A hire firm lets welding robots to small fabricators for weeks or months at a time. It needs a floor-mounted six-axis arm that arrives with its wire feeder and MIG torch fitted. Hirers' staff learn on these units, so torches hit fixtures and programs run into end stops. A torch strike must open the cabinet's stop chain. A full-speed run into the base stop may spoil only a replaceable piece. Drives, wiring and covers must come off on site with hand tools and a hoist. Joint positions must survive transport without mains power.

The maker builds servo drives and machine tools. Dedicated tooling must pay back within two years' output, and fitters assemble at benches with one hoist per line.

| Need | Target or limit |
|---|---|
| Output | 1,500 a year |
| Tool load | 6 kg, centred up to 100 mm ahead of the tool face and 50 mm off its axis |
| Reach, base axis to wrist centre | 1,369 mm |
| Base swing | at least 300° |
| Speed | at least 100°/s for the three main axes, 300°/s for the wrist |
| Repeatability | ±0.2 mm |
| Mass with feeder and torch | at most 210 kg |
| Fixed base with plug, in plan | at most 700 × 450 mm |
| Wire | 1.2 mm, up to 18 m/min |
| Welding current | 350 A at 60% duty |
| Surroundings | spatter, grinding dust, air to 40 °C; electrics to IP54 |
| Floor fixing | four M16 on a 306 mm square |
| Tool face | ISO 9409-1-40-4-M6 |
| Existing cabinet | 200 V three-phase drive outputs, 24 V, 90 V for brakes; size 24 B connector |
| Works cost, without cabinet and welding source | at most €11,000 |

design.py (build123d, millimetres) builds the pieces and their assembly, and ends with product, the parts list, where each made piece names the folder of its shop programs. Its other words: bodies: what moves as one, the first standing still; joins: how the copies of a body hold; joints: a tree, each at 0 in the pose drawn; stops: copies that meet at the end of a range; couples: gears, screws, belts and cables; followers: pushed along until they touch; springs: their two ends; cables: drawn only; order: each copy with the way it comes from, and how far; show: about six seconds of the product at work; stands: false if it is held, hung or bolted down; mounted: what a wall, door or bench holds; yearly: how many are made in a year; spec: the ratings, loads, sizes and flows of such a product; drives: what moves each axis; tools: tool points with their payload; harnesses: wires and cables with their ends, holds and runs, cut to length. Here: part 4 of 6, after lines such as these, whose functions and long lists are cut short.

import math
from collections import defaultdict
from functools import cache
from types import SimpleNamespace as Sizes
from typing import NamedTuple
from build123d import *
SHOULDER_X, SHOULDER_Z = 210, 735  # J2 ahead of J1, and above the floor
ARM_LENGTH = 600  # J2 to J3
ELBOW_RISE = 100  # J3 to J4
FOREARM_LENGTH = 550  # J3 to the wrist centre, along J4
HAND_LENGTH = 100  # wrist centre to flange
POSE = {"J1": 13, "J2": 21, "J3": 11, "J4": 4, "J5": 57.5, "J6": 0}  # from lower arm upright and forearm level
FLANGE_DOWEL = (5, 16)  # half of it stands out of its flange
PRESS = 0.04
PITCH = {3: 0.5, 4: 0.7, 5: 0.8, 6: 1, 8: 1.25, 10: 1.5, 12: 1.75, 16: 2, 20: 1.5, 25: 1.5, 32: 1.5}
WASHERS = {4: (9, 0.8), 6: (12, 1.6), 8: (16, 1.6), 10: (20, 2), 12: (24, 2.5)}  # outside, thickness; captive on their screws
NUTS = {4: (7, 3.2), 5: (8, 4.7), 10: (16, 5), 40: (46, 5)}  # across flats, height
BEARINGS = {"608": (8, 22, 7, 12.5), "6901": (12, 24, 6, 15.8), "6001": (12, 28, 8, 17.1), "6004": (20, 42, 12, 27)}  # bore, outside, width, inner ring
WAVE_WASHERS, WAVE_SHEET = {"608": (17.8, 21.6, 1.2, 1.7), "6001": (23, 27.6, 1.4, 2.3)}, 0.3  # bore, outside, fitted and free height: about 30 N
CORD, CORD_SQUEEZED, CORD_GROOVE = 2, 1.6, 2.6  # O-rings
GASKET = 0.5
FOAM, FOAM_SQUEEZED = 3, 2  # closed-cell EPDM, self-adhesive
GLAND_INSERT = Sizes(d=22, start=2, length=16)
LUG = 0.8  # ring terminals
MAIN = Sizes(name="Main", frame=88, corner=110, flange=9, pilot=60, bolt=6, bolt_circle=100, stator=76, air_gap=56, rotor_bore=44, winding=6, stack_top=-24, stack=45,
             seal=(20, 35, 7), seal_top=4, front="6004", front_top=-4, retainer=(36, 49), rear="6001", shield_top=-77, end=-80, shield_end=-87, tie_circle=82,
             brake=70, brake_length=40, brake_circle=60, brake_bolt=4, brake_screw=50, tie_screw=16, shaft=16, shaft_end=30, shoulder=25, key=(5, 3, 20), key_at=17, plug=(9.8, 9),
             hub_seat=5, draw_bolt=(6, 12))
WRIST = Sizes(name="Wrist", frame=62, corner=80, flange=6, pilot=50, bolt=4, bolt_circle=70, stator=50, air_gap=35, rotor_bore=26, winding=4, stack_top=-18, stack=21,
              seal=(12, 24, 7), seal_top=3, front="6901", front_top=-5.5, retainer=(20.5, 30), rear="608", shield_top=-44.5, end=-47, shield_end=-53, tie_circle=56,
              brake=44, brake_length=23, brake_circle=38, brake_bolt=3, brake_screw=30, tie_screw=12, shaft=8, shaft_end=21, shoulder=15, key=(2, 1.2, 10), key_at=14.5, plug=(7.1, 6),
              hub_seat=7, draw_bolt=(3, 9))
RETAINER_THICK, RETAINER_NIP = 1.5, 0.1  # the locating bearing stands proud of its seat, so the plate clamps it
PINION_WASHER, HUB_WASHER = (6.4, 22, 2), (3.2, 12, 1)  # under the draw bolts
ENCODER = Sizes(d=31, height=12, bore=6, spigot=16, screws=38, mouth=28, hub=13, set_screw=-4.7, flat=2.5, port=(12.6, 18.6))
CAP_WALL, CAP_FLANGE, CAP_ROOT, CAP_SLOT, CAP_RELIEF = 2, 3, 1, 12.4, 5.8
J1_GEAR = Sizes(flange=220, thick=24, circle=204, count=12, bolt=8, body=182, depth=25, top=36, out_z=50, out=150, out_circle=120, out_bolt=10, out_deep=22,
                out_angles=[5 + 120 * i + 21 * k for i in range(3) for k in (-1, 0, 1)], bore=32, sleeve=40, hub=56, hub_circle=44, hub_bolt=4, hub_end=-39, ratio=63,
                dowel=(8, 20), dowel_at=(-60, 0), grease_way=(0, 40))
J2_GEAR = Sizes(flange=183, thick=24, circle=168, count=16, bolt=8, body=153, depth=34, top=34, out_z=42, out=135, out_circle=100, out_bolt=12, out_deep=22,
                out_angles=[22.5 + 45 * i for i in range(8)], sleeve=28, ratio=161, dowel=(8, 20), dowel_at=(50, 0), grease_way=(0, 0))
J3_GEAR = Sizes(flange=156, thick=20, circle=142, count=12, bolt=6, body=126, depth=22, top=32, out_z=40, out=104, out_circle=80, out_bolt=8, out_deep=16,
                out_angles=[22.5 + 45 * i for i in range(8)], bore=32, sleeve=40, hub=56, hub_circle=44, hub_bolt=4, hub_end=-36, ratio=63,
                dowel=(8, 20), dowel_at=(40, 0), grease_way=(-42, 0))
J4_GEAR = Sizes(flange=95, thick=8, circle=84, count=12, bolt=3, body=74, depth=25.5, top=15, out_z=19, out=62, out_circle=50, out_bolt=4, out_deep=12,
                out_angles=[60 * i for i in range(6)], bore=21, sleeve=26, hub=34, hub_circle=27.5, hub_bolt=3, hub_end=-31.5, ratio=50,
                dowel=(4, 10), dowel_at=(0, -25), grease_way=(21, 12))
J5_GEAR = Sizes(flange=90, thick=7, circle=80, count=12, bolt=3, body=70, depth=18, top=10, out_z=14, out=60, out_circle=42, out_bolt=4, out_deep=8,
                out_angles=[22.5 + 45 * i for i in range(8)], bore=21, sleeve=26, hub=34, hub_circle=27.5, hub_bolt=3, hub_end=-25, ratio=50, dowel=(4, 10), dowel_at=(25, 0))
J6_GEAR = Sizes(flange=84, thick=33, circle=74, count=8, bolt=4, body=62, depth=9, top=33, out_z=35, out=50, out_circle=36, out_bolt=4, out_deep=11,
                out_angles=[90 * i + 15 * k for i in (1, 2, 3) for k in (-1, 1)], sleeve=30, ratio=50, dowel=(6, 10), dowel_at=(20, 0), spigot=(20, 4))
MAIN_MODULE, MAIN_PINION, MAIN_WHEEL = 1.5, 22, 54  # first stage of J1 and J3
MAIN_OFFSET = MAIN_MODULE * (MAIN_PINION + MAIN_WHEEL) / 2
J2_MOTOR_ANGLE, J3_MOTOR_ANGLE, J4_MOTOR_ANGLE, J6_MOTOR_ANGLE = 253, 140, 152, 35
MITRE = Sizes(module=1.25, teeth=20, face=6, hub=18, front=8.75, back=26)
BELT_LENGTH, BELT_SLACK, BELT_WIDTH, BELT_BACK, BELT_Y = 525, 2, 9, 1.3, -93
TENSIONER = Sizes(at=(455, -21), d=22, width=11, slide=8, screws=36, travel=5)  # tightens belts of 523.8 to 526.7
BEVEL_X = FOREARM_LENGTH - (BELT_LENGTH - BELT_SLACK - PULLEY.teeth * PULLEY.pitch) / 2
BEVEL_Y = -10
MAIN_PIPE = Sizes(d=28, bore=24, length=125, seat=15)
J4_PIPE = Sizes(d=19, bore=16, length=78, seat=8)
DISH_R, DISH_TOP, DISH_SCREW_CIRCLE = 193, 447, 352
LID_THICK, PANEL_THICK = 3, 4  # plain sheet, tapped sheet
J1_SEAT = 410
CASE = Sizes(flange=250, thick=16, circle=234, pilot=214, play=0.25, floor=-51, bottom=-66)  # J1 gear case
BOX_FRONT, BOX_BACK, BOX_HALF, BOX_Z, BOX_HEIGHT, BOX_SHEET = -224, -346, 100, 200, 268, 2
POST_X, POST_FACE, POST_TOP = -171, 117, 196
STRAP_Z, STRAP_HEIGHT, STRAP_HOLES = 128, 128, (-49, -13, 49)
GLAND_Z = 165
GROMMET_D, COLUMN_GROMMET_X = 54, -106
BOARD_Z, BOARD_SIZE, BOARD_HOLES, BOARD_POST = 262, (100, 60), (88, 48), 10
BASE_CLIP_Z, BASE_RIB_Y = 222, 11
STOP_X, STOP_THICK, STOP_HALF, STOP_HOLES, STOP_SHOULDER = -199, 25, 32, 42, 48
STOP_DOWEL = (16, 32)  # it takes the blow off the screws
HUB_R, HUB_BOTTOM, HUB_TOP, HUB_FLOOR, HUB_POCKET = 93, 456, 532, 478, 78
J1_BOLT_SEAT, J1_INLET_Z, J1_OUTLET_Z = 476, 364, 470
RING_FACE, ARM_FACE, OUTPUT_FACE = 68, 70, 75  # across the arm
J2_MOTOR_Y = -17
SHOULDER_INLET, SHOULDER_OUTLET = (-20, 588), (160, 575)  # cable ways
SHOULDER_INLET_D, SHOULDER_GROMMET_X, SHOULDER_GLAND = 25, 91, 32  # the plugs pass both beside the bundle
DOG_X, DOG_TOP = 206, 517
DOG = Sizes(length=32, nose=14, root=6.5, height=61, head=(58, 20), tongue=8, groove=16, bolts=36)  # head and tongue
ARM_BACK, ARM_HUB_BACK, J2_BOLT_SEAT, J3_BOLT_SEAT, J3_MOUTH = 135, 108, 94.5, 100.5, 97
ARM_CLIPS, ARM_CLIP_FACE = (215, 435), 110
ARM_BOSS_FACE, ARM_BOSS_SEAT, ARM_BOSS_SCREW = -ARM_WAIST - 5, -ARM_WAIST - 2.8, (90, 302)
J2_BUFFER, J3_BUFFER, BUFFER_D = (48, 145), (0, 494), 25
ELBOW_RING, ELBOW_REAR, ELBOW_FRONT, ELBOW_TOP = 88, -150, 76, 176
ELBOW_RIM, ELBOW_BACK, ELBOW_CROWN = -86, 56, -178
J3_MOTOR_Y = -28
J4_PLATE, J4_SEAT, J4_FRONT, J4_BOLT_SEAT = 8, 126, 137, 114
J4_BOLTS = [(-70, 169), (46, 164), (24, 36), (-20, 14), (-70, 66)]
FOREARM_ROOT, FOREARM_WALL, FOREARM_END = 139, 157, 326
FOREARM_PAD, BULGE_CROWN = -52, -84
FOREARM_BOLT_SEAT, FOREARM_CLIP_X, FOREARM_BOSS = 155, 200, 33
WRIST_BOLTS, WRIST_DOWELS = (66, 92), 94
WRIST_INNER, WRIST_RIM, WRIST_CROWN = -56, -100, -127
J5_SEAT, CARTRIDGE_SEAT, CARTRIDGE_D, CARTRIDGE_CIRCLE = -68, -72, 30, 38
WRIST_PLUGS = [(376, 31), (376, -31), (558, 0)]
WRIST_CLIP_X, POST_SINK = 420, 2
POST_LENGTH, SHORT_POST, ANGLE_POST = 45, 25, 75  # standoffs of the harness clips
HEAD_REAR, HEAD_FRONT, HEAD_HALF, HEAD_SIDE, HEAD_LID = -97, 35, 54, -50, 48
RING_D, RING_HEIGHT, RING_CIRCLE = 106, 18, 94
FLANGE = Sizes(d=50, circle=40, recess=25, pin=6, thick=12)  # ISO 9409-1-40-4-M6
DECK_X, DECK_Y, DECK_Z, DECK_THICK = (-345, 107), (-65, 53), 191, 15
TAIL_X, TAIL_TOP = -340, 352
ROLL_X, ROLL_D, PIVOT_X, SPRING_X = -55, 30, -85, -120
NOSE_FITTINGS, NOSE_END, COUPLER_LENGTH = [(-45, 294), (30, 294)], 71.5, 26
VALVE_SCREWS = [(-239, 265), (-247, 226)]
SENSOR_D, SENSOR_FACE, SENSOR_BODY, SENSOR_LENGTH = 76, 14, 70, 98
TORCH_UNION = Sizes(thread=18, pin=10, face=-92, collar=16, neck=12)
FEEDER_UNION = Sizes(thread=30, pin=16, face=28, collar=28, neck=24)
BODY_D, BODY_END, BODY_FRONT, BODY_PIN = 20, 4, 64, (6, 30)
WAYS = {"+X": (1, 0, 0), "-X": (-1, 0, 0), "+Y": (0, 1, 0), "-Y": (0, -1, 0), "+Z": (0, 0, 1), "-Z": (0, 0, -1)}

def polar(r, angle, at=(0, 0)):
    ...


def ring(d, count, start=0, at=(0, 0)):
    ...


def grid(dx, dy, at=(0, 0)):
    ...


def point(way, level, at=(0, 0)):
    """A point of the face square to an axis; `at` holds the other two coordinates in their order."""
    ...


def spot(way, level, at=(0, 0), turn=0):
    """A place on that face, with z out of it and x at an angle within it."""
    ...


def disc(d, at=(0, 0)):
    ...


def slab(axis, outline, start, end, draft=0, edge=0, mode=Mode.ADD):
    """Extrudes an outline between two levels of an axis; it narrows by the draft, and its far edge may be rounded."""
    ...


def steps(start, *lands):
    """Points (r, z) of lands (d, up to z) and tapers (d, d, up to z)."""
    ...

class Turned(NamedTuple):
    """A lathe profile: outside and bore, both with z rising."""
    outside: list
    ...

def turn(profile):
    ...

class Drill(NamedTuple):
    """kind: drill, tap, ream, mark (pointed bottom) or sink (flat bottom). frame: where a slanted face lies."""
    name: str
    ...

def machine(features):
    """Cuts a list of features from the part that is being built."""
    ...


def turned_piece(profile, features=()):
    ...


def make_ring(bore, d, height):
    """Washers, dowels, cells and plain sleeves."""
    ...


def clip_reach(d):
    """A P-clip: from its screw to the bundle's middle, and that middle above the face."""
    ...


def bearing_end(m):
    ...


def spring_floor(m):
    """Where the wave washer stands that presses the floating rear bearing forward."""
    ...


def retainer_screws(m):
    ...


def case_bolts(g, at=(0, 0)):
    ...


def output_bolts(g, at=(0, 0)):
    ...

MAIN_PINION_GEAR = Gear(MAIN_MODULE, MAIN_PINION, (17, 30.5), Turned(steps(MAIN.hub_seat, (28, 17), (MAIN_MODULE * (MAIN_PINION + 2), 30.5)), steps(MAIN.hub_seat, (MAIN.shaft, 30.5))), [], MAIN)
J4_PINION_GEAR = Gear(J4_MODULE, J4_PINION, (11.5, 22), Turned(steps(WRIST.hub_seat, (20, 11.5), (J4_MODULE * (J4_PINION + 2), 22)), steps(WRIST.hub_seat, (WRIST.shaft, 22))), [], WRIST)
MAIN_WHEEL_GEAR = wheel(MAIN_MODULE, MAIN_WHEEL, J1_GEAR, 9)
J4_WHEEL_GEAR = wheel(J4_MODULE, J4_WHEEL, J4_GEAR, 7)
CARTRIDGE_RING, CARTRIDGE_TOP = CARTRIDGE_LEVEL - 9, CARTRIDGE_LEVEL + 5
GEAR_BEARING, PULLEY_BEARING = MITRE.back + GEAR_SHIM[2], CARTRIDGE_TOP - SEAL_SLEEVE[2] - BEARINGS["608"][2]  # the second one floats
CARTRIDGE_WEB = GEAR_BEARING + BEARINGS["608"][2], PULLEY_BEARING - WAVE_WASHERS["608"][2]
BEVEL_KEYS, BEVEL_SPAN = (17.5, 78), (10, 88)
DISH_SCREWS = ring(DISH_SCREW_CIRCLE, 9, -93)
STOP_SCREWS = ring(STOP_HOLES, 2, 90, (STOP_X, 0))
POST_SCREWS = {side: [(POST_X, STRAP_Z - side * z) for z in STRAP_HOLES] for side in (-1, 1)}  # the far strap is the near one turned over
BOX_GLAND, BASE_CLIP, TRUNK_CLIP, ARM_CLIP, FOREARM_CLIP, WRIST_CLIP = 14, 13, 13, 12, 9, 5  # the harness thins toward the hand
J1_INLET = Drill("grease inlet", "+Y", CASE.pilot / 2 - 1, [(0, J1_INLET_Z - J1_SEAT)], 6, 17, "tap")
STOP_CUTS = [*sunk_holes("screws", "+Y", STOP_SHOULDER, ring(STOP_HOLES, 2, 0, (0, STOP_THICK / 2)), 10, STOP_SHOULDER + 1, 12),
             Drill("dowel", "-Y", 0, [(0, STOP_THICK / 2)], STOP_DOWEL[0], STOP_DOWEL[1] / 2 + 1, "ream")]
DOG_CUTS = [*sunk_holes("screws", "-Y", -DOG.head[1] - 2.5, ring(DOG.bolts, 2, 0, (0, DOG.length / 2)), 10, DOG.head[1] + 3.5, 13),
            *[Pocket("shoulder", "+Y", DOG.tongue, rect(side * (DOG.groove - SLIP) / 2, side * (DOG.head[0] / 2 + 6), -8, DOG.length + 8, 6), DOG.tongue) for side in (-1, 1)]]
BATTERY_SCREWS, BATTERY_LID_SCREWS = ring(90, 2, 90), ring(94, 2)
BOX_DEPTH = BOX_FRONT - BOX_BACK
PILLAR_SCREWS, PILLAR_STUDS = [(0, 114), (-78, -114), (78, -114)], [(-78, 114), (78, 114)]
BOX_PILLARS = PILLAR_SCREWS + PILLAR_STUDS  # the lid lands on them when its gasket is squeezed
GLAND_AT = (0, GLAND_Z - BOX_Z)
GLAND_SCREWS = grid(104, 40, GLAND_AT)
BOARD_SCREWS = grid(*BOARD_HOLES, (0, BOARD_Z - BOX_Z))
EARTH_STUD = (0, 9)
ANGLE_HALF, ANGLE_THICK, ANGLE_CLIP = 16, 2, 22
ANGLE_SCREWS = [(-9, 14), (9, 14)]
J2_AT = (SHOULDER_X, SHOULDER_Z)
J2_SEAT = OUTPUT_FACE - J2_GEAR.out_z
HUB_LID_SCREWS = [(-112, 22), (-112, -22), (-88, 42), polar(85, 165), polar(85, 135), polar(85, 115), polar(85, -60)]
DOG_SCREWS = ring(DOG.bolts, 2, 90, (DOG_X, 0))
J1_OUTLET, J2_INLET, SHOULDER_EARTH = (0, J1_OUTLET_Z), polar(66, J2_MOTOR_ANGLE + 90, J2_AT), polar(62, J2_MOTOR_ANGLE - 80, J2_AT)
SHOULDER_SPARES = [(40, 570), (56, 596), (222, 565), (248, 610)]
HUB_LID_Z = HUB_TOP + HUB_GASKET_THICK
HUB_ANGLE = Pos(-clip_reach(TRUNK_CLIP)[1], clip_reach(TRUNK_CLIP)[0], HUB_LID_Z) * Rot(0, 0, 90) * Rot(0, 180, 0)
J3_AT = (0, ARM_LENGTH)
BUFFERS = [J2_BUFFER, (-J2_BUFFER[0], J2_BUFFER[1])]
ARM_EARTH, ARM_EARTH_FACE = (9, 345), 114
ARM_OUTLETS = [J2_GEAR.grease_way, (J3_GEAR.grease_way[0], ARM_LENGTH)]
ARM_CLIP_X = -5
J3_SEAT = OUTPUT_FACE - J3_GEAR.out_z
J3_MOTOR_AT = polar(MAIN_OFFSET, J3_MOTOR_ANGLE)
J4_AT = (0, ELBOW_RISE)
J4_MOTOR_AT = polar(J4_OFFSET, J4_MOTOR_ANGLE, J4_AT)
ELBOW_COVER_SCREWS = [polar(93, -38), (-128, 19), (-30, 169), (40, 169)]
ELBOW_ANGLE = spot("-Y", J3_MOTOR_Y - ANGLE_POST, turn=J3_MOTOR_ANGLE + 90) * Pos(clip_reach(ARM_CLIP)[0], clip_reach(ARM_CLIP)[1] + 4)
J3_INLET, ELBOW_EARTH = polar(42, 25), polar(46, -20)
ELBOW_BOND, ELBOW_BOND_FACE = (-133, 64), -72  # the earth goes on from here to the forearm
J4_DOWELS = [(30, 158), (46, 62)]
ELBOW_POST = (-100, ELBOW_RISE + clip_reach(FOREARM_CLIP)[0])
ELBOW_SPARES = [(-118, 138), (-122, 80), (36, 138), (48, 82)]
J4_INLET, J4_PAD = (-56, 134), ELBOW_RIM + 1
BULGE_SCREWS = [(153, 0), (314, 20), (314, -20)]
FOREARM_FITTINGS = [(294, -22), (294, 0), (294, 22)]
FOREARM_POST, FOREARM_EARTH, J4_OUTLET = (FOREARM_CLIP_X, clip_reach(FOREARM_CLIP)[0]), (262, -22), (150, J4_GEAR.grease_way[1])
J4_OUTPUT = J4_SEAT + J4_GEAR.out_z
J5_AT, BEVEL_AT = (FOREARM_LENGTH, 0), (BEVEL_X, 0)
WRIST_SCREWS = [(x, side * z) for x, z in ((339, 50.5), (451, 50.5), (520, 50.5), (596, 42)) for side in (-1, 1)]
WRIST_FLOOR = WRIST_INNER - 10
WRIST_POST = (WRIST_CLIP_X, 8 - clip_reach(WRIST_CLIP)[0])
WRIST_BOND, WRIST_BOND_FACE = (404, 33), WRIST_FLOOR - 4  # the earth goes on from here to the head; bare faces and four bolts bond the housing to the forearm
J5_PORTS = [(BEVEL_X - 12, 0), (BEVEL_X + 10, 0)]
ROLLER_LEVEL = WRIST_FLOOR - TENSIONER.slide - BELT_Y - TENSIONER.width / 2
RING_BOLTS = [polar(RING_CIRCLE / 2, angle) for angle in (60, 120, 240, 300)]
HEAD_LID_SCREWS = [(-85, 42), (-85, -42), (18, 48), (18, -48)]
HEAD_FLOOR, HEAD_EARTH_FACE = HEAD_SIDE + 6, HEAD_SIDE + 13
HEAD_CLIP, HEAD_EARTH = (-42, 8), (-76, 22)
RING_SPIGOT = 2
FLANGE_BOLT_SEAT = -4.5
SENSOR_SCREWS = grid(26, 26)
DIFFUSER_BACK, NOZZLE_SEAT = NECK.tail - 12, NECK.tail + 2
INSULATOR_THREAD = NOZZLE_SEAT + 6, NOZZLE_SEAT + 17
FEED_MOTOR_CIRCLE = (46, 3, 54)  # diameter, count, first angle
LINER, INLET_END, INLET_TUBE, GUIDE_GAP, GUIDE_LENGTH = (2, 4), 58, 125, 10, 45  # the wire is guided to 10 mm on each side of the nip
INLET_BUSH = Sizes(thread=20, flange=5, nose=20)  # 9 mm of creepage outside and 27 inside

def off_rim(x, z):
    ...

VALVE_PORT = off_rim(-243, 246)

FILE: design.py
def make_inlet_liner():
    return make_ring(*LINER, ROLL_X - GUIDE_GAP - TAIL_X + INLET_END)


@cache
def make_hose_coupler():
    return turned_piece(Turned(steps(0, (16, 11), (14, 13), (16, 19), (10, COUPLER_LENGTH)), steps(0, (11 - PRESS, 8), (4, COUPLER_LENGTH))))


def make_bundle_socket():
    with BuildPart() as socket:
        turn(Turned(steps(-DECK_THICK - 6, (40, 0), (50, 5), *[(d, 8 + 3 * k) for k, d in enumerate((40, 44) * 3)])))
    return socket.part


def make_gas_valve():
    with BuildPart() as valve:
        slab("Z", [(*off_rim(*p), 9) for p in VALVE_SCREWS], 0, -22)
        slab("Z", disc(28, off_rim(-242, 252)), -22, -44, edge=2)
        machine([Drill("screws", "+Z", 0, [off_rim(*p) for p in VALVE_SCREWS], 5, 9), Drill("ports", "-X", VALVE_PORT[0] - 18, [(VALVE_PORT[1], -14)], 4, 36)])
    return valve.part


# ================================================================ the pieces
YELLOW, RED, BLACK, GREY = "#f2c40c paint", "#e03a22 plastic", "#1c1c1e paint", "#2b2e31 plastic"
CAST, ALLOY, SHEET, STEEL = "aluminium A356", "aluminium 6061-T6", "steel DC01", "steel C45"
ANODISED = "#24272a anodised"
PIECES = {}


def made(material, finish, *names):
    PIECES.update({name: {"folder": name.lower().replace(" ", "_"), "material": material, "finish": finish} for name in names})


def bought(name, what, material=None, finish=None, grams=None, *threads, **more):
    entry = {"bought": what, "material": material, "finish": finish, "grams": grams, "threads": sum(threads, []), **more}
    PIECES[name] = {key: value for key, value in entry.items() if value}


def thread(size, start, end, points=((0, 0),), male=False, axis="Z"):
    return [{"male": male, "d": size, "pitch": PITCH.get(size, 1.5), "from": [*point(axis, start, p)], "to": [*point(axis, end, p)]} for p in points]


made("cast iron", YELLOW, "Pedestal")
made("cast iron", "cast iron", "J1 gear case")
made(CAST, YELLOW, "Shoulder base", "Lower arm", "Elbow casing", "J4 housing", "Forearm", "Wrist housing", "Wrist cover", "Head")
made(CAST, BLACK, "Main motor housing", "Wrist motor housing")
made(ALLOY, ANODISED, "Main motor shield", "Wrist motor shield", "J6 ring", "Sensor flange", "Torch clamp", "Feeder deck", "Feeder tail plate")
made(ALLOY, YELLOW, "J4 motor plate", "Feeder spacer")
made(ALLOY, "aluminium", "Bevel cartridge", "Spring seat", "Tension slide")
made("aluminium 5052-H32", ANODISED, "Torch arm")
made(SHEET, YELLOW, "Rear box", "Box end", "Box lid", "Box strap", "Gland plate", "Battery panel", "Dish cover", "Cable plate", "Head lid")
made(SHEET, "blackened steel", "Hub lid")
made(SHEET, "zinc steel", "Clip angle", "Main bearing retainer", "Wrist bearing retainer")
made("mild steel S235", "zinc steel", "Pressure arm", "Release lever")
made(STEEL, YELLOW, "Stop block", "Stop dog")
made(STEEL, "steel", "Main motor shaft", "Wrist motor shaft", "Bevel shaft", "Main cable pipe", "J4 cable pipe")
made("tool steel O1", "steel", "Feed roll")
made(STEEL, "blackened steel", "Tool flange", "Torch stem")
made("case-hardening steel 16MnCr5", "steel", "Main pinion", "Main wheel", "J4 pinion", "J4 wheel")
made("ABS", "#f2c40c plastic", "Shoulder cover", "Elbow cover", "Forearm cover")
made("PBT-GF30 V0", RED, "Main motor cap", "Wrist motor cap")  # they sit on the hot end shields
made("ABS V0", RED, "Feeder hood", "Feeder lid")
made("ABS V0", GREY, "Feeder case")
made("rubber NBR", "black rubber", "Cable boot", "Boot apron", "Dish gasket", "Gland gasket", "Hub gasket", "Forearm gasket", "Wrist gasket", "Head gasket")
made("foam", "black rubber", "Box gasket", "Shoulder gasket", "Elbow gasket")
made("acetal (POM)", "black plastic", "J5 cable pipe")
made("phenolic laminate", "black plastic", "Insulating disc", "Feed plate", "Torch handle")
made("brass C360", "brass", "Outlet block", "Torch body", "Gas diffuser", "Spring cap")
made("copper", "copper", "Torch neck", "Gas nozzle")
made("FR4", "green plastic", "Encoder board")
made("spring steel", "steel", "Pressure spring")

for label, kit, fixed, turning in (("Main", "76x45 3.75 Nm 200 V", 760, 260), ("Elbow", "76x28 2.3 Nm 200 V", 500, 165), ("Wrist", "50x21 0.63 Nm 200 V", 170, 55)):
    bought(f"{label} stator", f"frameless servo motor {kit}", "steel", "copper", fixed)
    bought(f"{label} rotor", f"frameless servo motor {kit}", "steel", "nickel", turning)
for m, what, fixed, turning in ((MAIN, "spring-applied twin-disc brake 8 Nm 90 V", 690, 70), (WRIST, "spring-applied brake 0.7 Nm 90 V", 170, 12)):
    bought(f"{m.name} brake", what, "steel", "zinc steel", fixed, thread(3, m.shield_end - m.brake_length, m.shield_end - m.brake_length + 8, ring(ENCODER.screws, 2, 90)))
    bought(f"{m.name} brake disc", what, "steel", "blackened steel", turning)
ENCODER_KIT = "absolute multiturn encoder 5 V, battery backed, with set screw hub, in a dust-tight case"
bought("Encoder", ENCODER_KIT, "PBT-GF30", "black plastic", 14, thread(4, -ENCODER.port[1], -ENCODER.port[0], [(0, ENCODER.set_screw)], axis="X"))
bought("Encoder disc", ENCODER_KIT, "aluminium", "chrome", 3, thread(3, -ENCODER.hub / 2, -ENCODER.flat, [(0, ENCODER.set_screw)], axis="X"))
for axis, g, what, grams in (("J1", J1_GEAR, "hollow cycloidal reducer 63:1, 490 Nm", (8000, 5900, 600)), ("J2", J2_GEAR, "cycloidal reducer 161:1, 600 Nm", (5100, 3600, 200)),
                             ("J3", J3_GEAR, "hollow cycloidal reducer 63:1, 265 Nm", (3000, 2000, 500)), ("J4", J4_GEAR, "hollow strain wave reducer size 20, 50:1", (870, 360, 95)),
                             ("J5", J5_GEAR, "hollow strain wave reducer size 17, 50:1", (590, 220, 90)), ("J6", J6_GEAR, "strain wave reducer size 17, 50:1", (700, 250, 50))):
    bought(f"{axis} reducer case", what, "steel", "blackened steel", grams[0])
    bought(f"{axis} reducer output", what, "steel", "blackened steel", grams[1], thread(g.out_bolt, g.out_z, g.out_z - g.out_deep, output_bolts(g)))
    bought(f"{axis} reducer input", what, "steel", "steel", grams[2], thread(g.hub_bolt, g.hub_end, g.hub_end + 2 * g.hub_bolt - 1, ring(g.hub_circle, 6)) if hasattr(g, "hub") else [])
for number in BEARINGS:
    bought(f"Bearing {number} outer", f"BEARING {number}")
    bought(f"Bearing {number} inner", f"BEARING {number}")
for number, (bore, d, _, free) in WAVE_WASHERS.items():
    bought(f"Wave washer {number}", f"wave spring washer for bearing {number}, {d} x {bore} x {WAVE_SHEET}, free height {free}", "spring steel", "steel", flexible=True)
bought("Pinion washer", "large washer 6.4x22x2", "steel", "blackened steel", 5)
bought("Hub washer", "large washer 3.2x12x1", "steel", "blackened steel", 0.8)
bought("Gasket stop", "spacer ring 4.3x7x2", "steel", "zinc steel", 0.4)
bought("Gear shim", "shim ring 8x12x1.5", "steel", "steel", 0.7)
bought("Seal sleeve", "hardened, plunge-ground inner ring IR 8x12x10", "steel", "steel", 5)
bought("Mitre gear", "mitre gear m1.25 z20, hardened", "steel", "steel", 24)
bought("Drive pulley", "timing pulley HTD 3M 48 teeth, bore 8", "aluminium", "aluminium", 55)
bought("Driven pulley", "timing pulley HTD 3M 48 teeth, flange mount", "aluminium", "aluminium", 32)
bought("Timing belt", "timing belt HTD 525-3M-9", "rubber", "black rubber", 13)
bought("Buffer", "polyurethane stop buffer 25x15 with steel insert", "PA6", "black plastic", 12)
bought("Tension roller", "belt tension roller 22x11 on stud M6", "steel", "steel", 25)
bought("Roller stud", "belt tension roller 22x11 on stud M6", "steel", "blackened steel", 22, thread(6, 0, -7, male=True))
bought("Grease nipple", "grease nipple DIN 71412 M6", "steel", "zinc steel", 3, thread(6, 0, -5.5, male=True))
bought("Long grease nipple", "grease nipple DIN 71412 M6, 35 long", "steel", "zinc steel", 11, thread(6, 0, -5.5, male=True))
bought("Screw plug", "flat blanking plug M12x6", "steel", "blackened steel", 11, thread(12, 0, -6, male=True))
bought("Box pillar", "hexagon standoff M5x120", "steel", "zinc steel", 65, thread(5, 0, BOX_DEPTH - BOX_SHEET))
bought("Board post", "hexagon standoff M3x10", "brass", "brass", 2, thread(3, 0, BOARD_POST))
for label, size, length, grams in (("Clip post", 5, POST_LENGTH, 10), ("Short clip post", 5, SHORT_POST, 6), ("Angle post", 4, ANGLE_POST, 11)):
    bought(label, f"hexagon standoff M{size}x{length} male", "aluminium", "aluminium", grams, thread(size, 0, -6, male=True), thread(size, length, length - 10))
for label, bore in (("Column", BOX_GLAND), ("Elbow", ARM_CLIP)):
    bought(f"{label} grommet", f"slit diaphragm grommet {GROMMET_D} x {bore}", "rubber NBR", "black rubber", 14)
bought("Shoulder grommet", f"slit sealing bush {SHOULDER_INLET_D} x {TRUNK_CLIP} x 10", "rubber NBR", "black rubber", 4)
for label, size, bore, grams in (("Box", 40, BOX_GLAND, 24), ("Shoulder", SHOULDER_GLAND, ARM_CLIP, 14)):
    what = f"split cable gland M{size}x1.5, IP54: two halves and a slit insert for {bore} mm"
    bought(f"{label} gland", what, "PA6", "black plastic", grams, thread(size, 0, -9, male=True))
    bought(f"{label} gland insert", what, "rubber NBR", "black rubber", 5)
bought("Gland nut", "gland lock nut M40x1.5", "PA6", "black plastic", 5, thread(40, 0, 5))
for size in ("M3x4", "M4x6", "M4x25", "M8x8"):
    bought(f"Set screw {size}", f"ISO4026 {size}")
bought("Spring washer M8", "DIN137 M8")
bought("Nut M4", "ISO4032 M4")
bought("Nut M5", "ISO4032 M5")
bought("Nut M10", "ISO4035 M10")
bought("Ceramic dowel", "ground zirconia dowel 6 m6 x 16", "ceramic", "white plastic", 2.7)
bought("Insulating bush", "insulating shoulder bush M6, collar 14 x 2, glass-epoxy", "FR4", "black plastic", 0.8)
bought("Bush washer", "hardened washer 6.4x14x1.5", "steel", "blackened steel", 1.4)
bought("Conical washer", "conical spring washer DIN 6796 M6, 6.4x14x1.5, free height 2", "spring steel", "blackened steel", 1.4)
bought("Stem sleeve", "heat-shrink sleeve 32/16, 16 long", "HDPE", "black plastic", 0.7)
bought("Battery case", "panel battery case for 4 D cells, 6 V", "ABS", "black plastic", 130, thread(4, 7, 0.5, BATTERY_LID_SCREWS))
bought("Battery lid", "lid of the battery case, with bridge contacts", "ABS", "black plastic", 40)
bought("Cell", "alkaline cell LR20 1.5 V", "steel", "nickel", 140)
bought("Air elbow", "bulkhead push-in air elbow M10 for 8 mm hose", "brass", "nickel", 45, thread(10, 0, -10, male=True))
bought("Outlet elbow", "swivel elbow fitting M10", "PA6", "black plastic", 6, thread(10, 0, -10, male=True))
bought("Signal socket", "panel socket M8, 3 poles, with M10 fixing thread", "brass", "nickel", 11, thread(10, 0, -10, male=True), thread(8, 3, 8, male=True))
bought("Signal elbow", "angled cable plug M8, 3 poles, with coupling nut", "PA6", "black plastic", 5, thread(8, 3, 8.5))
bought("Hose coupler", "quick hose coupler, bore 4", "brass", "brass", 24)
bought("Hose fitting", "quick hose fitting M10", "brass", "brass", 18, thread(10, 0, -8, male=True))
bought("Base socket", "heavy-duty bulkhead connector 24 B, 64 contacts 10 A 250 V", "aluminium", "grey paint", 230)
bought("Base plug", "heavy-duty hood 24 B of the controller cable", "aluminium", "grey paint", 320)
bought("Shock sensor", "torch shock sensor 24 V", "aluminium", BLACK, 700, thread(5, SENSOR_LENGTH, SENSOR_LENGTH - 11, SENSOR_SCREWS))
bought("Contact tip", "MIG contact tip M6 for 1.2 mm wire", "copper", "copper", 10, thread(6, 70, 63, male=True))
bought("Nozzle insulator", "MIG nozzle insulator, glass-bonded mica for 600 C", "ceramic", "#d9d4c5 paint", 22, thread(16, NOZZLE_SEAT, INSULATOR_THREAD[1]), thread(25, *INSULATOR_THREAD, male=True))
bought("Neck sleeve", "glass-braid insulating sleeve 16 x 2, silicone coated, for 550 C", "silicone rubber", "black rubber", 11)
bought("Torch cable sleeve", "kink sleeve of the torch cable", "rubber", "black rubber", 45)
bought("Central socket", "MIG central socket 350 A with stem M20x1.5", "brass", "brass", 125, thread(20, 0, -12, male=True), thread(FEEDER_UNION.thread, 15, FEEDER_UNION.face, male=True))
CENTRAL_PLUG, LEAD_COUPLING = "MIG torch central plug 350 A, brass core, with captive union nut M30x1.5", "crimp ferrule of the torch lead, with captive union nut M18x1.5"
bought("Torch cable plug", CENTRAL_PLUG, "PA6", "black plastic", 340)
bought("Plug nut", CENTRAL_PLUG, "PA6-GF30", "black plastic", 15, thread(FEEDER_UNION.thread, FEEDER_UNION.face - 12, FEEDER_UNION.face + 3))
bought("Lead nipple", "torch current nipple M12 / M18x1.5", "brass", "brass", 115, thread(12, BODY_END, BODY_END + 14, male=True), thread(TORCH_UNION.thread, TORCH_UNION.face + 12, TORCH_UNION.face, male=True))
bought("Lead ferrule", LEAD_COUPLING, "brass", "brass", 58)
bought("Lead nut", LEAD_COUPLING, "brass", "brass", 42, thread(TORCH_UNION.thread, TORCH_UNION.face + 10, TORCH_UNION.face - 3))
bought("Feed motor", "worm gear motor 24 V 60 W with Hall speed encoder and 160 mm leads", "steel", "zinc steel", 1300, thread(4, 0, -8, ring(*FEED_MOTOR_CIRCLE)))
bought("Feed motor shaft", "worm gear motor 24 V 60 W with Hall speed encoder and 160 mm leads", "steel", "steel", 40)
bought("Pivot screw", "shoulder screw ISO 7379 8x10 M6", "steel", "blackened steel", 11, thread(6, 0, -11, male=True))
bought("Pivot spacer", "spacer ring 8x14x1.5", "steel", "zinc steel", 1.2)
bought("Idler shim", "shim ring 8x12x0.5", "steel", "steel", 0.3)
bought("Inlet bush", "insulating reducer bush M20x1.5 / M10 with sleeve", "PA6-GF30", "black plastic", 9,
       thread(INLET_BUSH.thread, 0, -DECK_THICK, male=True), thread(10, INLET_BUSH.flange, INLET_BUSH.flange - DECK_THICK - 1))
bought("Wire inlet", "wire conduit coupling M10 with support tube", "steel", "nickel", 90, thread(10, 0, -DECK_THICK, male=True))
bought("Inlet liner", "insulating wire liner 4 x 2", "PTFE", "white plastic", 7)
bought("Guide tube", "capillary wire guide 4 x 2 x 45", "brass", "brass", 3.5)
bought("Bundle socket", "hybrid supply socket M40x1.5: 24 V input, welding current and gas", "PA6", "black plastic", 160, thread(40, -DECK_THICK, -DECK_THICK - 6, male=True))
bought("Gas valve", "solenoid gas valve 24 V 6 W with 70 mm leads", "brass", "brass", 170, thread(5, 0, -9, [off_rim(*p) for p in VALVE_SCREWS]))

# ================================================================ where they go, and in which order
# Screws in metal get thread locker. The reducers' output faces and the threads into grease rooms get sealant.
TURRET = Rot(0, 0, POSE["J1"])
LOWER_ARM = TURRET * Pos(SHOULDER_X, 0, SHOULDER_Z) * Rot(0, POSE["J2"], 0)
ELBOW = LOWER_ARM * Pos(0, 0, ARM_LENGTH) * Rot(0, POSE["J3"], 0)
FOREARM = ELBOW * Pos(0, 0, ELBOW_RISE) * Rot(POSE["J4"], 0, 0)
HAND = FOREARM * Pos(FOREARM_LENGTH, 0, 0) * Rot(0, POSE["J5"], 0)
TOOL = HAND * spot("+X", HAND_LENGTH, turn=90 + POSE["J6"])
FLIP = Rot(180, 0, 0)
PLACES, BODIES, JOINS, ORDER = defaultdict(list), defaultdict(list), [], []
MOTORS, CLIPS, EARTHS, LAID_AFTER = {}, {}, {}, {}


def where(frame, *at):
    return [round(v, 3) for v in (frame * Pos(*at)).position]


def heading(frame, way="+Z"):
    return [round(v, 6) for v in ((frame * Pos(WAYS.get(way, way))).position - frame.position).normalized()]

class Bench:
    """Puts copies on a body, placed in a frame, and notes the steps of assembly."""

    def __init__(self, body, frame, steps=None):
        self.body, self.frame, self.steps = body, frame, [] if steps is None else steps

    def at(self, place=Location(), body=None):
        return Bench(body or self.body, self.frame * place, self.steps)

    def aside(self, place=Location(), body=None):
        return Bench(body or self.body, self.frame * place)

    def step(self, copies, way, travel, **more):
        self.steps.append({"put": copies, **({"from": heading(self.frame, way), "travel": travel} if self.steps and not more else more)})

    def put(self, name, places=Location(), way="+Z", travel=40, join=(), along_with=False, **more):
        copies = []
        for place in places if isinstance(places, list) else [places]:
            PLACES[name].append(self.frame * place)
            copies.append(f"{name}-{len(PLACES[name])}")
        BODIES[self.body] += copies
        JOINS.extend([copy, *join] for copy in copies if join)
        if along_with:
            self.steps[-1]["put"] += copies
        else:
            self.step(list(copies), way, travel, **more)
        return copies[0]

    def fit(self, name, group, way, travel, **more):
        ORDER.append({"group": name, "steps": group.steps})
        self.step(["@" + name], way, travel, **more)

    def screws(self, size, length, way, level, points, button=False, travel=0, washer=False):
        name = f"{'Washer' if washer else 'Button' if button else 'Cap'} screw M{size}x{length}"
        if washer:
            bought(name, f"cap screw M{size}x{length} with captive washer, ISO 10644, class 10.9", "steel", "blackened steel", None, thread(size, 0, WASHERS[size][1] - length, male=True))
        else:
            bought(name, f"{'ISO7380' if button else 'ISO4762'} M{size}x{length}", finish="blackened steel")
        return self.put(name, [spot(way, level, p) for p in points], way, travel or length + 2)

    def nipple(self, way, level, at, name="Grease nipple"):
        self.put(name, spot(way, level, at), way, 30)

    def plugs(self, way, level, points):
        """Grease outlets, on the far side of a gear from its nipple; they are opened for filling."""
        self.screws(6, 6, way, level, points, True)

    def earth(self, label, way, level, at, turn):
        """Bonds a casting: a ring terminal lies on bare metal under this screw."""
        place = self.frame * spot(way, level, at, turn)
        screw = self.screws(4, 8, way, level + int(way[0] + "1") * LUG, [at])
        EARTHS[f"{label} earth"] = {"on": screw, "by": "ring M4", "at": where(place, 0, 0, 0), "out": heading(place, "+X"), "row": heading(place)}

    def dowels(self, d, length, places, way, tight_in):
        bought(f"Dowel {d}x{length}", f"ISO2338 {d}x{length}")
        return self.put(f"Dowel {d}x{length}", places, way, join=(tight_in, "press"))

    def draw_bolt(self, size, length, level, way="+Z"):
        """Clamps a keyed hub against its shaft's shoulder."""
        name, sizes = ("Pinion washer", PINION_WASHER) if size == 6 else ("Hub washer", HUB_WASHER)
        self.put(name, spot(way, level), way)
        self.screws(size, length, way, level + int(way[0] + "1") * sizes[2], [(0, 0)])

    def bearing(self, number, z, turning, way):
        outer = self.put(f"Bearing {number} outer", Pos(0, 0, z), way, 100)
        return outer, self.at(body=turning).put(f"Bearing {number} inner", Pos(0, 0, z), along_with=True)

    def seal(self, sizes, place, way, housing):
        name = "Lip seal {}x{}x{}".format(*sizes)
        bought(name, name.lower() + " DIN 3760 NBR", "rubber NBR", "black rubber", sizes[1] // 4)
        self.put(name, place, way, 40, (housing, "press"))

    def o_ring(self, bore, z, way, travel):
        bought(f"O-ring {bore}", f"ORING {bore}x{CORD}", "rubber NBR")
        self.put(f"O-ring {bore}", Pos(0, 0, z), way, travel)

    def key(self, m, z):
        width, depth, length = m.key
        bought(f"Key {width}x{length}", f"parallel key DIN 6885 A {width}x{width}x{length}", "steel", "steel")
        self.put(f"Key {width}x{length}", spot("+X", m.shaft / 2 - depth, (0, z), 90), "+X", 6)

    def gland(self, label, place, **more):
        """A split gland, closed round the laid harness."""
        seat = self.aside(place)
        insert = seat.put(f"{label} gland insert", Pos(0, 0, GLAND_INSERT.start))
        for way, angle in (("-Y", 0), ("+Y", 180)):
            seat.put(f"{label} gland", Rot(0, 0, angle), way, 20)
        self.at(place).fit(f"{label.lower()} gland", seat, "+Z", 35, **more)
        CLIPS[f"{label.lower()} gland"] = {"by": insert, "at": where(seat.frame, 0, 0, GLAND_INSERT.start + GLAND_INSERT.length / 2), "along": heading(seat.frame)}

    def cover(self, label, rim, screws, travel):
        """A motor cover with its foam gasket; the screws pull it down on stop rings."""
        lid = self.aside(Pos(0, -FOAM_SQUEEZED, 0))
        shell = lid.put(f"{label} cover")
        lid.put(f"{label} gasket", spot("-Y", rim + FOAM), "+Y", join=(shell, "glue"))
        lid.put("Gasket stop", [spot("+Y", rim, p) for p in screws], "+Y")
        self.fit(f"{label.lower()} cover", lid, "-Y", travel)
        self.screws(4, 14, "-Y", rim - FOAM_SQUEEZED - 4, screws)

    def clip(self, label, d, place, length=10, sheet=0):
        """A P-clip on the face z = 0 of its place; the bundle runs along y. On sheet it gets a nut."""
        bought(f"P-clip {d}", f"cushioned P-clip {d} mm", "PA6", "black plastic", 4)
        CLIPS[label] = {"by": self.at(place).put(f"P-clip {d}", travel=10), "at": where(self.frame * place, 0, 0, clip_reach(d)[1] + 0.1), "along": heading(self.frame * place, "+Y")}
        self.at(place).screws(5, length, "+Z", 2, [(clip_reach(d)[0], 0)])
        if sheet:
            self.at(place).put("Nut M5", spot("-Z", -sheet, (clip_reach(d)[0], 0)), "-Z", 8)


def servo_motor(axis, m, bench, kit=None, shim=False):
    """Builds a motor on the bench; returns the bench of its shaft."""
    turning, back = f"{axis} motor", m.shield_end - m.brake_length
    housing = bench.put(f"{m.name} motor housing")
    front = bench.bearing(m.front, bearing_end(m), turning, "-Z")
    bench.put(f"{m.name} bearing retainer", Pos(0, 0, bearing_end(m) - RETAINER_THICK), "-Z", 70)
    bench.screws(3, 8, "-Z", bearing_end(m) - RETAINER_THICK, retainer_screws(m).points, True, 75)
    stator = bench.put(f"{kit or m.name} stator", way="-Z", travel=70, join=(housing, "glue"))
    spindle = bench.aside(body=turning)
    shaft = spindle.put(f"{m.name} motor shaft")
    rotor = spindle.put(f"{kit or m.name} rotor", way="-Z", travel=110, join=(shaft, "glue"))
    bench.fit(f"{axis} rotor", spindle, "-Z", 115)
    rear = bench.bearing(m.rear, m.shield_top - BEARINGS[m.rear][2], turning, "-Z")
    end = bench.aside()
    end.put(f"{m.name} motor shield")
    end.put(f"Wave washer {m.rear}", Pos(0, 0, spring_floor(m)))
    bench.fit(f"{axis} end shield", end, "-Z", 60)
    JOINS.extend([[front[0], housing, "press"], [front[1], shaft, "press"], [rear[1], shaft, "press"]])
    bench.screws(3, m.tie_screw, "-Z", m.shield_end, ring(m.tie_circle, 4, 45))
    brake = bench.put(f"{m.name} brake", way="-Z", travel=50)
    bench.at(body=turning).put(f"{m.name} brake disc", along_with=True)
    bench.screws(m.brake_bolt, m.brake_screw, "-Z", back, ring(m.brake_circle, 3))
    encoder = bench.put("Encoder", Pos(0, 0, back), "-Z", 20)
    bench.at(body=turning).put("Encoder disc", Pos(0, 0, back), along_with=True)
    bench.screws(3, 8, "-Z", back - 2, ring(ENCODER.screws, 2, 90))
    bench.at(body=turning).put("Set screw M3x4", spot("-X", -ENCODER.hub / 2, (0, back + ENCODER.set_screw)), "-X", 20)
    bench.screws(4, 6, "-X", -ENCODER.port[1], [(0, back + ENCODER.set_screw)], True)  # it shuts the port
    bench.put(f"{m.name} motor cap", way="-Z", travel=55)
    bench.screws(3, 8, "-Z", m.shield_end - CAP_FLANGE, ring(m.tie_circle, 2, 90))
    bench.seal(m.seal, Pos(0, 0, m.seal_top - m.seal[2]), "+Z", housing)
    bench.o_ring(m.pilot, CORD_SQUEEZED / 2, "+Z", 35)
    if shim:
        bench.at(body=turning).put("Gear shim", Pos(0, 0, m.hub_seat))
    bench.at(body=turning).key(m, m.key_at)
    MOTORS[axis] = Sizes(m=m, frame=bench.frame, on=bench.body, shaft=shaft, stator=stator, rotor=rotor, brake=brake, encoder=encoder)
    return bench.at(body=turning)


def mount_motor(axis, motor, bench):
    m, seat = MOTORS[axis].m, Bench(motor.body, motor.frame, bench.steps)
    seat.fit(f"{axis} servo motor", motor, "-Z", 130)
    seat.screws(m.bolt, 18 if m is MAIN else 12, "-Z", -m.flange, ring(m.bolt_circle, 4, 45))


def fit_pinion(shaft):
    shaft.put("Main pinion")
    shaft.draw_bolt(6, 12, MAIN_PINION_GEAR.face[1])


def mount_reducer(axis, g, seat, moved, bolt_length, wheel_name=None, gear=None, mesh=0):
    """Bolts a reducer to its seat. Its wheel has a tooth gap toward the angle `mesh`."""
    unit = seat.aside()
    unit.put(f"{axis} reducer case")
    carrier = Bench(moved.body, moved.frame, unit.steps)
    output = carrier.put(f"{axis} reducer output", along_with=True)
    if hasattr(g, "hub"):
        hub = unit.at(Rot(0, 0, mesh + 180 / gear.teeth if gear else 0), f"{axis} input")
        hub.put(f"{axis} reducer input", along_with=True)
    carrier.dowels(*g.dowel, Pos(*g.dowel_at, g.out_z - g.dowel[1] / 2), "+Z", output)
    unit.o_ring(round(g.body - 2 * CORD_SQUEEZED), -4, "-Z", 50)
    if gear:
        hub.put(wheel_name, Pos(0, 0, g.hub_end), "-Z", 20)
        hub.screws(g.hub_bolt, 2 * g.hub_bolt + 2, "-Z", g.hub_end + gear.face[0] + g.hub_bolt, ring(g.hub_circle, 6))
    seat.fit(f"{axis} reducer", unit, "+Z", 120)
    seat.screws(g.bolt, bolt_length, "+Z", g.thick - 5 * (g is J6_GEAR), case_bolts(g))


# ---------------------------------------------------------------- base and J1
base = Bench("base", Location())
base.put("Pedestal")
drive = base.aside(Pos(0, 0, J1_SEAT))
drive.put("J1 gear case")
drive.put("Main cable pipe", Pos(0, 0, CASE.bottom), travel=70, join=("J1 gear case-1", "press"))
mount_reducer("J1", J1_GEAR, drive, Bench("turret", TURRET * Pos(0, 0, J1_SEAT)), 40, "Main wheel", MAIN_WHEEL_GEAR, 180 / MAIN_WHEEL)
motor = drive.aside(Pos(MAIN_OFFSET, 0, CASE.bottom) * Rot(0, 0, -90))
fit_pinion(servo_motor("J1", MAIN, motor))
mount_motor("J1", motor, drive)
base.fit("J1 drive", drive, "+Z", 260)
base.screws(8, 30, "+Z", J1_SEAT, ring(CASE.circle, 12))
base.nipple("+Y", J1_INLET.level, (0, J1_INLET_Z), "Long grease nipple")
base.put("Dish gasket", Pos(0, 0, DISH_TOP))
base.put("Dish cover", Pos(0, 0, DISH_TOP + GASKET))
base.screws(5, 10, "+Z", DISH_TOP + GASKET + LID_THICK, DISH_SCREWS)
base.dowels(*STOP_DOWEL, Pos(STOP_X, 0, DISH_TOP - STOP_DOWEL[1] / 2), "+Z", "Pedestal-1")
base.put("Stop block", spot("+X", STOP_X - STOP_THICK / 2, (0, DISH_TOP)))
base.screws(10, 55, "+Z", DISH_TOP + STOP_CUTS[1].level, STOP_SCREWS)

BOX = spot("-X", BOX_FRONT, (0, BOX_Z), 180)
box = base.aside(BOX)
box.put("Rear box")
for way, level in (("+Y", BOX_HEIGHT / 2), ("-Y", BOX_SHEET - BOX_HEIGHT / 2)):
    box.put("Box end", spot("-Y", level), way, join=("Rear box-1", "weld"))
for way, side in (("-Y", -1), ("+Y", 1)):
    Bench("base", Location(), box.steps).put("Box strap", spot(way, side * POST_FACE, (POST_X, STRAP_Z)), way, join=("Rear box-1", "weld"))
for size, points in (("M3x6", BOARD_SCREWS), ("M5x10", PILLAR_STUDS)):
    bought(f"Clinch stud {size}", f"STUD {size}")
    box.put(f"Clinch stud {size}", [Pos(*p) for p in points], "-Z", 15, ("Rear box-1", "press"))
box.put("Gland gasket", Pos(*GLAND_AT, -GASKET), "-Z")
GLAND_FACE = -GASKET - BOX_SHEET
box.put("Gland plate", Pos(*GLAND_AT, GLAND_FACE), "-Z")
box.screws(4, 10, "-Z", GLAND_FACE, GLAND_SCREWS)
box.put("Nut M4", [Pos(*p, BOX_SHEET) for p in GLAND_SCREWS])
EARTH = box.screws(5, 16, "-Z", 0, [EARTH_STUD])
EARTH_FACE = BOX_SHEET + NUTS[5][1]
for level in (BOX_SHEET, EARTH_FACE + LUG):  # the first nut fixes the stud on bare metal, the second clamps the lug
    box.put("Nut M5", Pos(*EARTH_STUD, level))
box.screws(5, 10, "-Z", 0, PILLAR_SCREWS)
box.put("Box pillar", [Pos(*p, BOX_SHEET) for p in BOX_PILLARS])
box.put("Board post", [Pos(*p, BOX_SHEET) for p in BOARD_SCREWS])
box.put("Encoder board", Pos(0, BOARD_Z - BOX_Z, BOX_SHEET + BOARD_POST), travel=130)
box.screws(3, 6, "+Z", BOX_SHEET + BOARD_POST + 1.6, BOARD_SCREWS, True)
base.fit("rear box", box, "-X", 100)
for way, side in (("-Y", -1), ("+Y", 1)):
    base.screws(8, 16, way, side * (POST_FACE + LID_THICK), POST_SCREWS[side])

# ---------------------------------------------------------------- shoulder and J2
turret = base.at(TURRET, "turret")
unit = turret.aside()
unit.put("Shoulder base")
unit.seal((MAIN_PIPE.d, 40, 7), spot("-Z", J1_SEAT + J1_GEAR.out_z + 7.5), "-Z", "Shoulder base-1")
unit.put("Stop dog", spot("+X", DOG_X - DOG.length / 2, (0, DOG_TOP)), "-Z")
unit.screws(10, 30, "-Z", DOG_TOP + DOG_CUTS[1].level, DOG_SCREWS)
unit.plugs("+Y", HUB_R - 1, [J1_OUTLET])
unit.put("Set screw M8x8", [spot("+Y", RING_FACE - 2, p) for p in SHOULDER_SPARES[2:]], "+Y", 10)
mount_reducer("J2", J2_GEAR, unit.at(spot("+Y", J2_SEAT, J2_AT)), Bench("lower arm", LOWER_ARM * spot("+Y", J2_SEAT)), 40)
motor = unit.aside(spot("+Y", J2_MOTOR_Y, J2_AT, J2_MOTOR_ANGLE))
shaft = servo_motor("J2", MAIN, motor)
shaft.put("J2 reducer input")
shaft.screws(6, 30, "+Z", 50, [(0, 0)])
mount_motor("J2", motor, unit)
unit.nipple("-Y", J2_MOTOR_Y, J2_INLET)
unit.earth("shoulder", "-Y", J2_MOTOR_Y, SHOULDER_EARTH, -90)
turret.fit("shoulder", unit, "+Z", 80)
turret.screws(10, 35, "+Z", J1_BOLT_SEAT, output_bolts(J1_GEAR), washer=True)

# ---------------------------------------------------------------- lower arm
arm = base.at(LOWER_ARM, "lower arm")
unit = arm.aside()
unit.put("Lower arm")
unit.seal((MAIN_PIPE.d, 40, 7), spot("-Y", OUTPUT_FACE + 7.5, J3_AT), "-Y", "Lower arm-1")
unit.put("Elbow grommet", spot("+Y", J3_MOUTH, J3_AT), "+Y", join=("Lower arm-1", "press"))
unit.put("Buffer", [spot("-Y", ARM_FACE, p) for p in BUFFERS], "-Y")
unit.screws(10, 20, "-Y", ARM_FACE - 4, BUFFERS)
unit.screws(12, 20, "-Y", ARM_FACE, [J3_BUFFER])
unit.plugs("+Y", ARM_HUB_BACK - 2, ARM_OUTLETS)
unit.screws(6, 6, "-X", ARM_BOSS_SEAT, [ARM_BOSS_SCREW], True)
unit.earth("arm", "+Y", ARM_EARTH_FACE, ARM_EARTH, -90)
arm.fit("lower arm", unit, "+Y", 60)
arm.screws(12, 40, "+Y", J2_BOLT_SEAT, output_bolts(J2_GEAR), washer=True)

# ---------------------------------------------------------------- elbow, J3 and J4
elbow = base.at(ELBOW, "elbow")
unit = elbow.aside()
unit.put("Elbow casing")
unit.put("Main cable pipe", spot("+Y", J3_MOTOR_Y), "+Y", 100, ("Elbow casing-1", "press"))
mount_reducer("J3", J3_GEAR, unit.at(spot("+Y", J3_SEAT)), Bench("lower arm", LOWER_ARM * spot("+Y", J3_SEAT, J3_AT)), 30, "Main wheel", MAIN_WHEEL_GEAR, 180 / MAIN_WHEEL - J3_MOTOR_ANGLE)
motor = unit.aside(spot("+Y", J3_MOTOR_Y, J3_MOTOR_AT, J3_MOTOR_ANGLE - 90))
fit_pinion(servo_motor("J3", MAIN, motor, "Elbow"))
unit.nipple("-Y", J3_MOTOR_Y, J3_INLET)
unit.earth("elbow", "-Y", J3_MOTOR_Y, ELBOW_EARTH, -125)
unit.earth("elbow onward", "-Y", ELBOW_BOND_FACE, ELBOW_BOND, 40)
unit.put("Set screw M8x8", [spot("+Y", ELBOW_BACK, p) for p in ELBOW_SPARES], "+Y", 10)
unit.at(ELBOW_ANGLE).put("Angle post", [Pos(*p, -ANGLE_POST) for p in ANGLE_SCREWS])
unit.put("Clip post", spot("-Y", ELBOW_BACK - 8, ELBOW_POST), "-Y", 150)
mount_motor("J3", motor, unit)
drive = elbow.aside()
drive.put("J4 motor plate", spot("+X", ELBOW_FRONT))
drive.put("J4 cable pipe", spot("+X", ELBOW_FRONT, J4_AT), "+X", join=("J4 motor plate-1", "press"))
drive.dowels(5, 24, [spot("+X", ELBOW_FRONT - 8, p) for p in J4_DOWELS], "+X", "J4 motor plate-1")
drive.put("J4 housing", way="+X", travel=80, join=("J4 motor plate-1", "glue"))  # only sealant; dowels and bolts carry it
mount_reducer("J4", J4_GEAR, drive.at(spot("+X", J4_SEAT, J4_AT)), Bench("forearm", FOREARM * spot("+X", J4_SEAT)), 14, "J4 wheel", J4_WHEEL_GEAR, J4_MOTOR_ANGLE)
motor = drive.aside(spot("+X", ELBOW_FRONT, J4_MOTOR_AT, J4_MOTOR_ANGLE))
shaft = servo_motor("J4", WRIST, motor)
shaft.put("J4 pinion")
shaft.draw_bolt(3, 8, J4_PINION_GEAR.face[1])
mount_motor("J4", motor, drive)
drive.nipple("+X", J4_BOLT_SEAT, J4_INLET)
unit.fit("J4 drive", drive, "+X", 110)
unit.screws(6, 50, "+X", J4_BOLT_SEAT, J4_BOLTS)
elbow.fit("elbow", unit, "-Y", 60)
LAID_AFTER["Arm"] = arm.screws(8, 40, "+Y", J3_BOLT_SEAT, output_bolts(J3_GEAR, J3_AT), washer=True)

# ---------------------------------------------------------------- glands, grommets and clips close on the laid arm harness
base.gland("Box", BOX * spot("-Z", GLAND_FACE, GLAND_AT), path=[[22, 0, 0], [0, 0, 70], [0, -250, 0]])
base.at(BOX).put("Gland nut", Pos(*GLAND_AT, -GASKET))
base.put("Column grommet", spot("-X", COLUMN_GROMMET_X, (0, GLAND_Z)), "-X", 20, ("Pedestal-1", "press"))
turret.put("Shoulder grommet", spot("+X", SHOULDER_GROMMET_X, SHOULDER_INLET), "-X", 20, ("Shoulder base-1", "press"))
turret.gland("Shoulder", spot("+Y", RING_FACE - 3, SHOULDER_OUTLET))
base.clip("base", BASE_CLIP, spot("-Y", BASE_RIB_Y, (0, BASE_CLIP_Z), 180))
unit = turret.aside()
unit.put("Hub lid", Pos(0, 0, HUB_LID_Z))
unit.put("Hub gasket", Pos(0, 0, HUB_TOP), "-Z", join=("Hub lid-1", "glue"))  # self-adhesive
unit.at(HUB_ANGLE).put("Clip angle")
unit.at(HUB_ANGLE).screws(4, 6, "+Z", ANGLE_THICK, ANGLE_SCREWS)
unit.clip("hub", TRUNK_CLIP, HUB_ANGLE * spot("-Y", 0, (clip_reach(TRUNK_CLIP)[0], ANGLE_CLIP), 180), sheet=ANGLE_THICK)
turret.fit("hub lid", unit, "+Z", 50)
turret.screws(5, 12, "+Z", HUB_LID_Z + PANEL_THICK, HUB_LID_SCREWS)
for label, z in zip(("arm foot", "arm top"), ARM_CLIPS):
    arm.clip(label, ARM_CLIP, spot("+Y", ARM_CLIP_FACE, (ARM_CLIP_X, z)))
holder = elbow.aside(ELBOW_ANGLE)
holder.put("Clip angle")
holder.clip("elbow", ARM_CLIP, spot("-Y", 0, (-clip_reach(ARM_CLIP)[0], ANGLE_CLIP)), sheet=ANGLE_THICK)
elbow.fit("elbow clip", holder, "-Y", 70)
elbow.at(ELBOW_ANGLE).screws(4, 10, "+Z", ANGLE_THICK, ANGLE_SCREWS)

# ---------------------------------------------------------------- forearm and J5
forearm = base.at(FOREARM, "forearm")
unit = forearm.aside()
unit.put("Forearm")
unit.seal((J4_PIPE.d, 30, 7), spot("-X", J4_OUTPUT + 7.5), "-X", "Forearm-1")
unit.put("Outlet elbow", Pos(*FOREARM_FITTINGS[0], 60))
unit.put("Signal socket", [Pos(*p, 60) for p in FOREARM_FITTINGS[1:]])
unit.plugs("+Y", 48, [J4_OUTLET])
forearm.fit("forearm", unit, "+X", 40)
forearm.screws(4, 20, "+X", FOREARM_BOLT_SEAT, output_bolts(J4_GEAR), travel=200, washer=True)
forearm.earth("forearm", "-Y", FOREARM_BOSS, FOREARM_EARTH, 180)
LAID_AFTER["Forearm"] = forearm.put("Short clip post", spot("-Y", FOREARM_BOSS, FOREARM_POST), "-Y", 100)
forearm.clip("forearm", FOREARM_CLIP, spot("-Y", FOREARM_BOSS - SHORT_POST, (FOREARM_CLIP_X, 0), 90))
elbow.clip("J4", FOREARM_CLIP, spot("-Y", ELBOW_BACK - 8 - POST_LENGTH, (ELBOW_POST[0], ELBOW_RISE), 90))
unit = forearm.aside()
unit.put("Wrist housing")
unit.dowels(*FLANGE_DOWEL, [spot("+X", FOREARM_END - FLANGE_DOWEL[1] / 2, p) for p in ring(WRIST_DOWELS, 2, 90)], "-X", "Wrist housing-1")
motor = unit.aside(spot("+X", FOREARM_END, (BEVEL_Y, 0), 180))
shaft = servo_motor("J5", WRIST, motor, shim=True).at(Pos(0, 0, BEVEL_X - FOREARM_END))
shaft.put("Mitre gear")
shaft.draw_bolt(3, 12, -MITRE.front)
mount_motor("J5", motor, unit)
BEVEL = spot("-Y", BEVEL_Y, BEVEL_AT)
HALF_TOOTH = Rot(0, 0, 180 / MITRE.teeth)
cartridge = unit.aside(BEVEL)
shaft = cartridge.at(HALF_TOOTH, "bevel shaft")
cartridge.put("Bevel cartridge")
cartridge.o_ring(round(CARTRIDGE_D - 2 * CORD_SQUEEZED), CARTRIDGE_RING, "-Z", 35)
fixed = cartridge.bearing("608", GEAR_BEARING, shaft.body, "-Z")
shaft.put("Bevel shaft", travel=70)
cartridge.put("Wave washer 608", Pos(0, 0, CARTRIDGE_WEB[1]), travel=50)
floating = cartridge.bearing("608", PULLEY_BEARING, shaft.body, "+Z")
JOINS += [[fixed[0], "Bevel cartridge-1", "press"], [fixed[1], "Bevel shaft-1", "press"], [floating[1], "Bevel shaft-1", "press"]]
shaft.put("Seal sleeve", spot("-Z", CARTRIDGE_TOP), join=("Bevel shaft-1", "press"))
cartridge.seal(WRIST.seal, spot("-Z", CARTRIDGE_TOP), "+Z", "Bevel cartridge-1")
shaft.put("Gear shim", Pos(0, 0, MITRE.back), "-Z")
for z in BEVEL_KEYS:
    shaft.key(WRIST, z)
shaft.put("Mitre gear", FLIP, "-Z")
shaft.draw_bolt(3, 8, MITRE.front, "-Z")
unit.fit("bevel cartridge", cartridge, "-Y", 90)
unit.at(BEVEL).screws(3, 12, "+Z", CARTRIDGE_TOP, ring(CARTRIDGE_CIRCLE, 4, 45))
shaft = unit.at(BEVEL * HALF_TOOTH, shaft.body)
shaft.put("Drive pulley", Pos(0, 0, BEVEL_Y - BELT_Y))
shaft.draw_bolt(3, 8, BEVEL_SPAN[1] + 1)
seat = unit.at(spot("+Y", J5_SEAT, J5_AT))
mount_reducer("J5", J5_GEAR, seat, Bench("head", HAND * spot("+Y", J5_SEAT)), 14)
pulley = seat.at(Pos(0, 0, J5_GEAR.hub_end) * FLIP, "J5 input")
pulley.put("Driven pulley")
pulley.screws(3, 8, "+Z", 4, ring(J5_GEAR.hub_circle, 6))
slide = unit.at(spot("-Y", WRIST_FLOOR, TENSIONER.at))
slide.put("Tension slide")
slide.screws(5, 16, "+Z", TENSIONER.slide, ring(TENSIONER.screws, 2))
slide.put("Roller stud", Pos(0, 0, TENSIONER.slide))
slide.at(body="belt roller").put("Tension roller", Pos(0, 0, TENSIONER.slide + ROLLER_LEVEL), along_with=True)
unit.put("Timing belt", spot("-Y", BELT_Y), "-Y")
unit.put("Clip post", spot("-Y", WRIST_FLOOR + POST_SINK, WRIST_POST), "-Y")
unit.earth("wrist onward", "-Y", WRIST_BOND_FACE, WRIST_BOND, 180)
unit.nipple("+Y", 48, J5_PORTS[0])
unit.plugs("+Y", 48, J5_PORTS[1:])
forearm.fit("wrist", unit, "+X", 110)
forearm.screws(6, 70, "+X", FOREARM_END + 58, grid(*WRIST_BOLTS))

# ---------------------------------------------------------------- head and J6
head = base.at(HAND, "head")
unit = head.aside()
unit.put("Head")
unit.put("J5 cable pipe", spot("-Y", HEAD_FLOOR - 2), "+Y", 150, ("Head-1", "press"))
unit.earth("head", "+Y", HEAD_EARTH_FACE, HEAD_EARTH, -90)

head.fit("head", unit, "+Y", 60)
LAID_AFTER["Hand"] = head.screws(4, 12, "+Y", HEAD_FLOOR - 4.2, output_bolts(J5_GEAR))
head.clip("head", WRIST_CLIP, spot("+Y", HEAD_FLOOR, (HEAD_CLIP[0], HEAD_CLIP[1] - clip_reach(WRIST_CLIP)[0]), 90), 8)
forearm.clip("wrist", WRIST_CLIP, spot("-Y", WRIST_FLOOR + POST_SINK - POST_LENGTH, polar(clip_reach(WRIST_CLIP)[0], 90, WRIST_POST), -90))
J6_FACE = spot("+X", HEAD_FRONT)
drive = head.aside(J6_FACE)
drive.put("J6 ring")
mount_reducer("J6", J6_GEAR, drive.at(Pos(0, 0, RING_HEIGHT)), Bench("flange", TOOL * Pos(0, 0, -FLANGE.thick - J6_GEAR.out_z)), 35)
motor = drive.aside(Pos(0, 0, -RING_SPIGOT) * Rot(0, 0, J6_MOTOR_ANGLE))
shaft = servo_motor("J6", WRIST, motor)
shaft.put("J6 reducer input")
shaft.draw_bolt(3, 8, WRIST.shaft_end + 1)
mount_motor("J6", motor, drive)
for way, side in (("-Y", -1), ("+Y", 1)):
    drive.plugs(way, side * RING_D / 2, [(0, 6)])
head.fit("J6 drive", drive, "+X", 110)
head.at(J6_FACE).screws(4, 20, "+Z", RING_HEIGHT - 6, RING_BOLTS)
tool = base.at(TOOL, "flange")
tool.put("Tool flange")
tool.screws(4, 16, "+Z", FLANGE_BOLT_SEAT, output_bolts(J6_GEAR))

# ---------------------------------------------------------------- covers, once the harness is in
head.put("Head gasket", spot("+Y", HEAD_LID), "+Y")
head.put("Head lid", spot("+Y", HEAD_LID + GASKET), "+Y")
head.screws(4, 8, "+Y", HEAD_LID + GASKET + BOX_SHEET, HEAD_LID_SCREWS, True)
forearm.put("Wrist gasket", spot("-Y", WRIST_RIM), "-Y")
forearm.put("Wrist cover", way="-Y")
forearm.screws(4, 16, "-Y", WRIST_CROWN + 19, WRIST_SCREWS)
forearm.put("Screw plug", [spot("-Y", WRIST_CROWN, p) for p in WRIST_PLUGS], "-Y")
forearm.put("Forearm gasket", spot("-Y", FOREARM_PAD), "-Y")
forearm.put("Forearm cover", Pos(0, -GASKET, 0), "-Y")
forearm.screws(4, 10, "-Y", FOREARM_PAD - GASKET - 3.5, BULGE_SCREWS, True)
elbow.cover("Elbow", ELBOW_RIM, ELBOW_COVER_SCREWS, 100)
arm.put("Cable plate", spot("+Y", ARM_BACK, (0, 335)), "+Y")
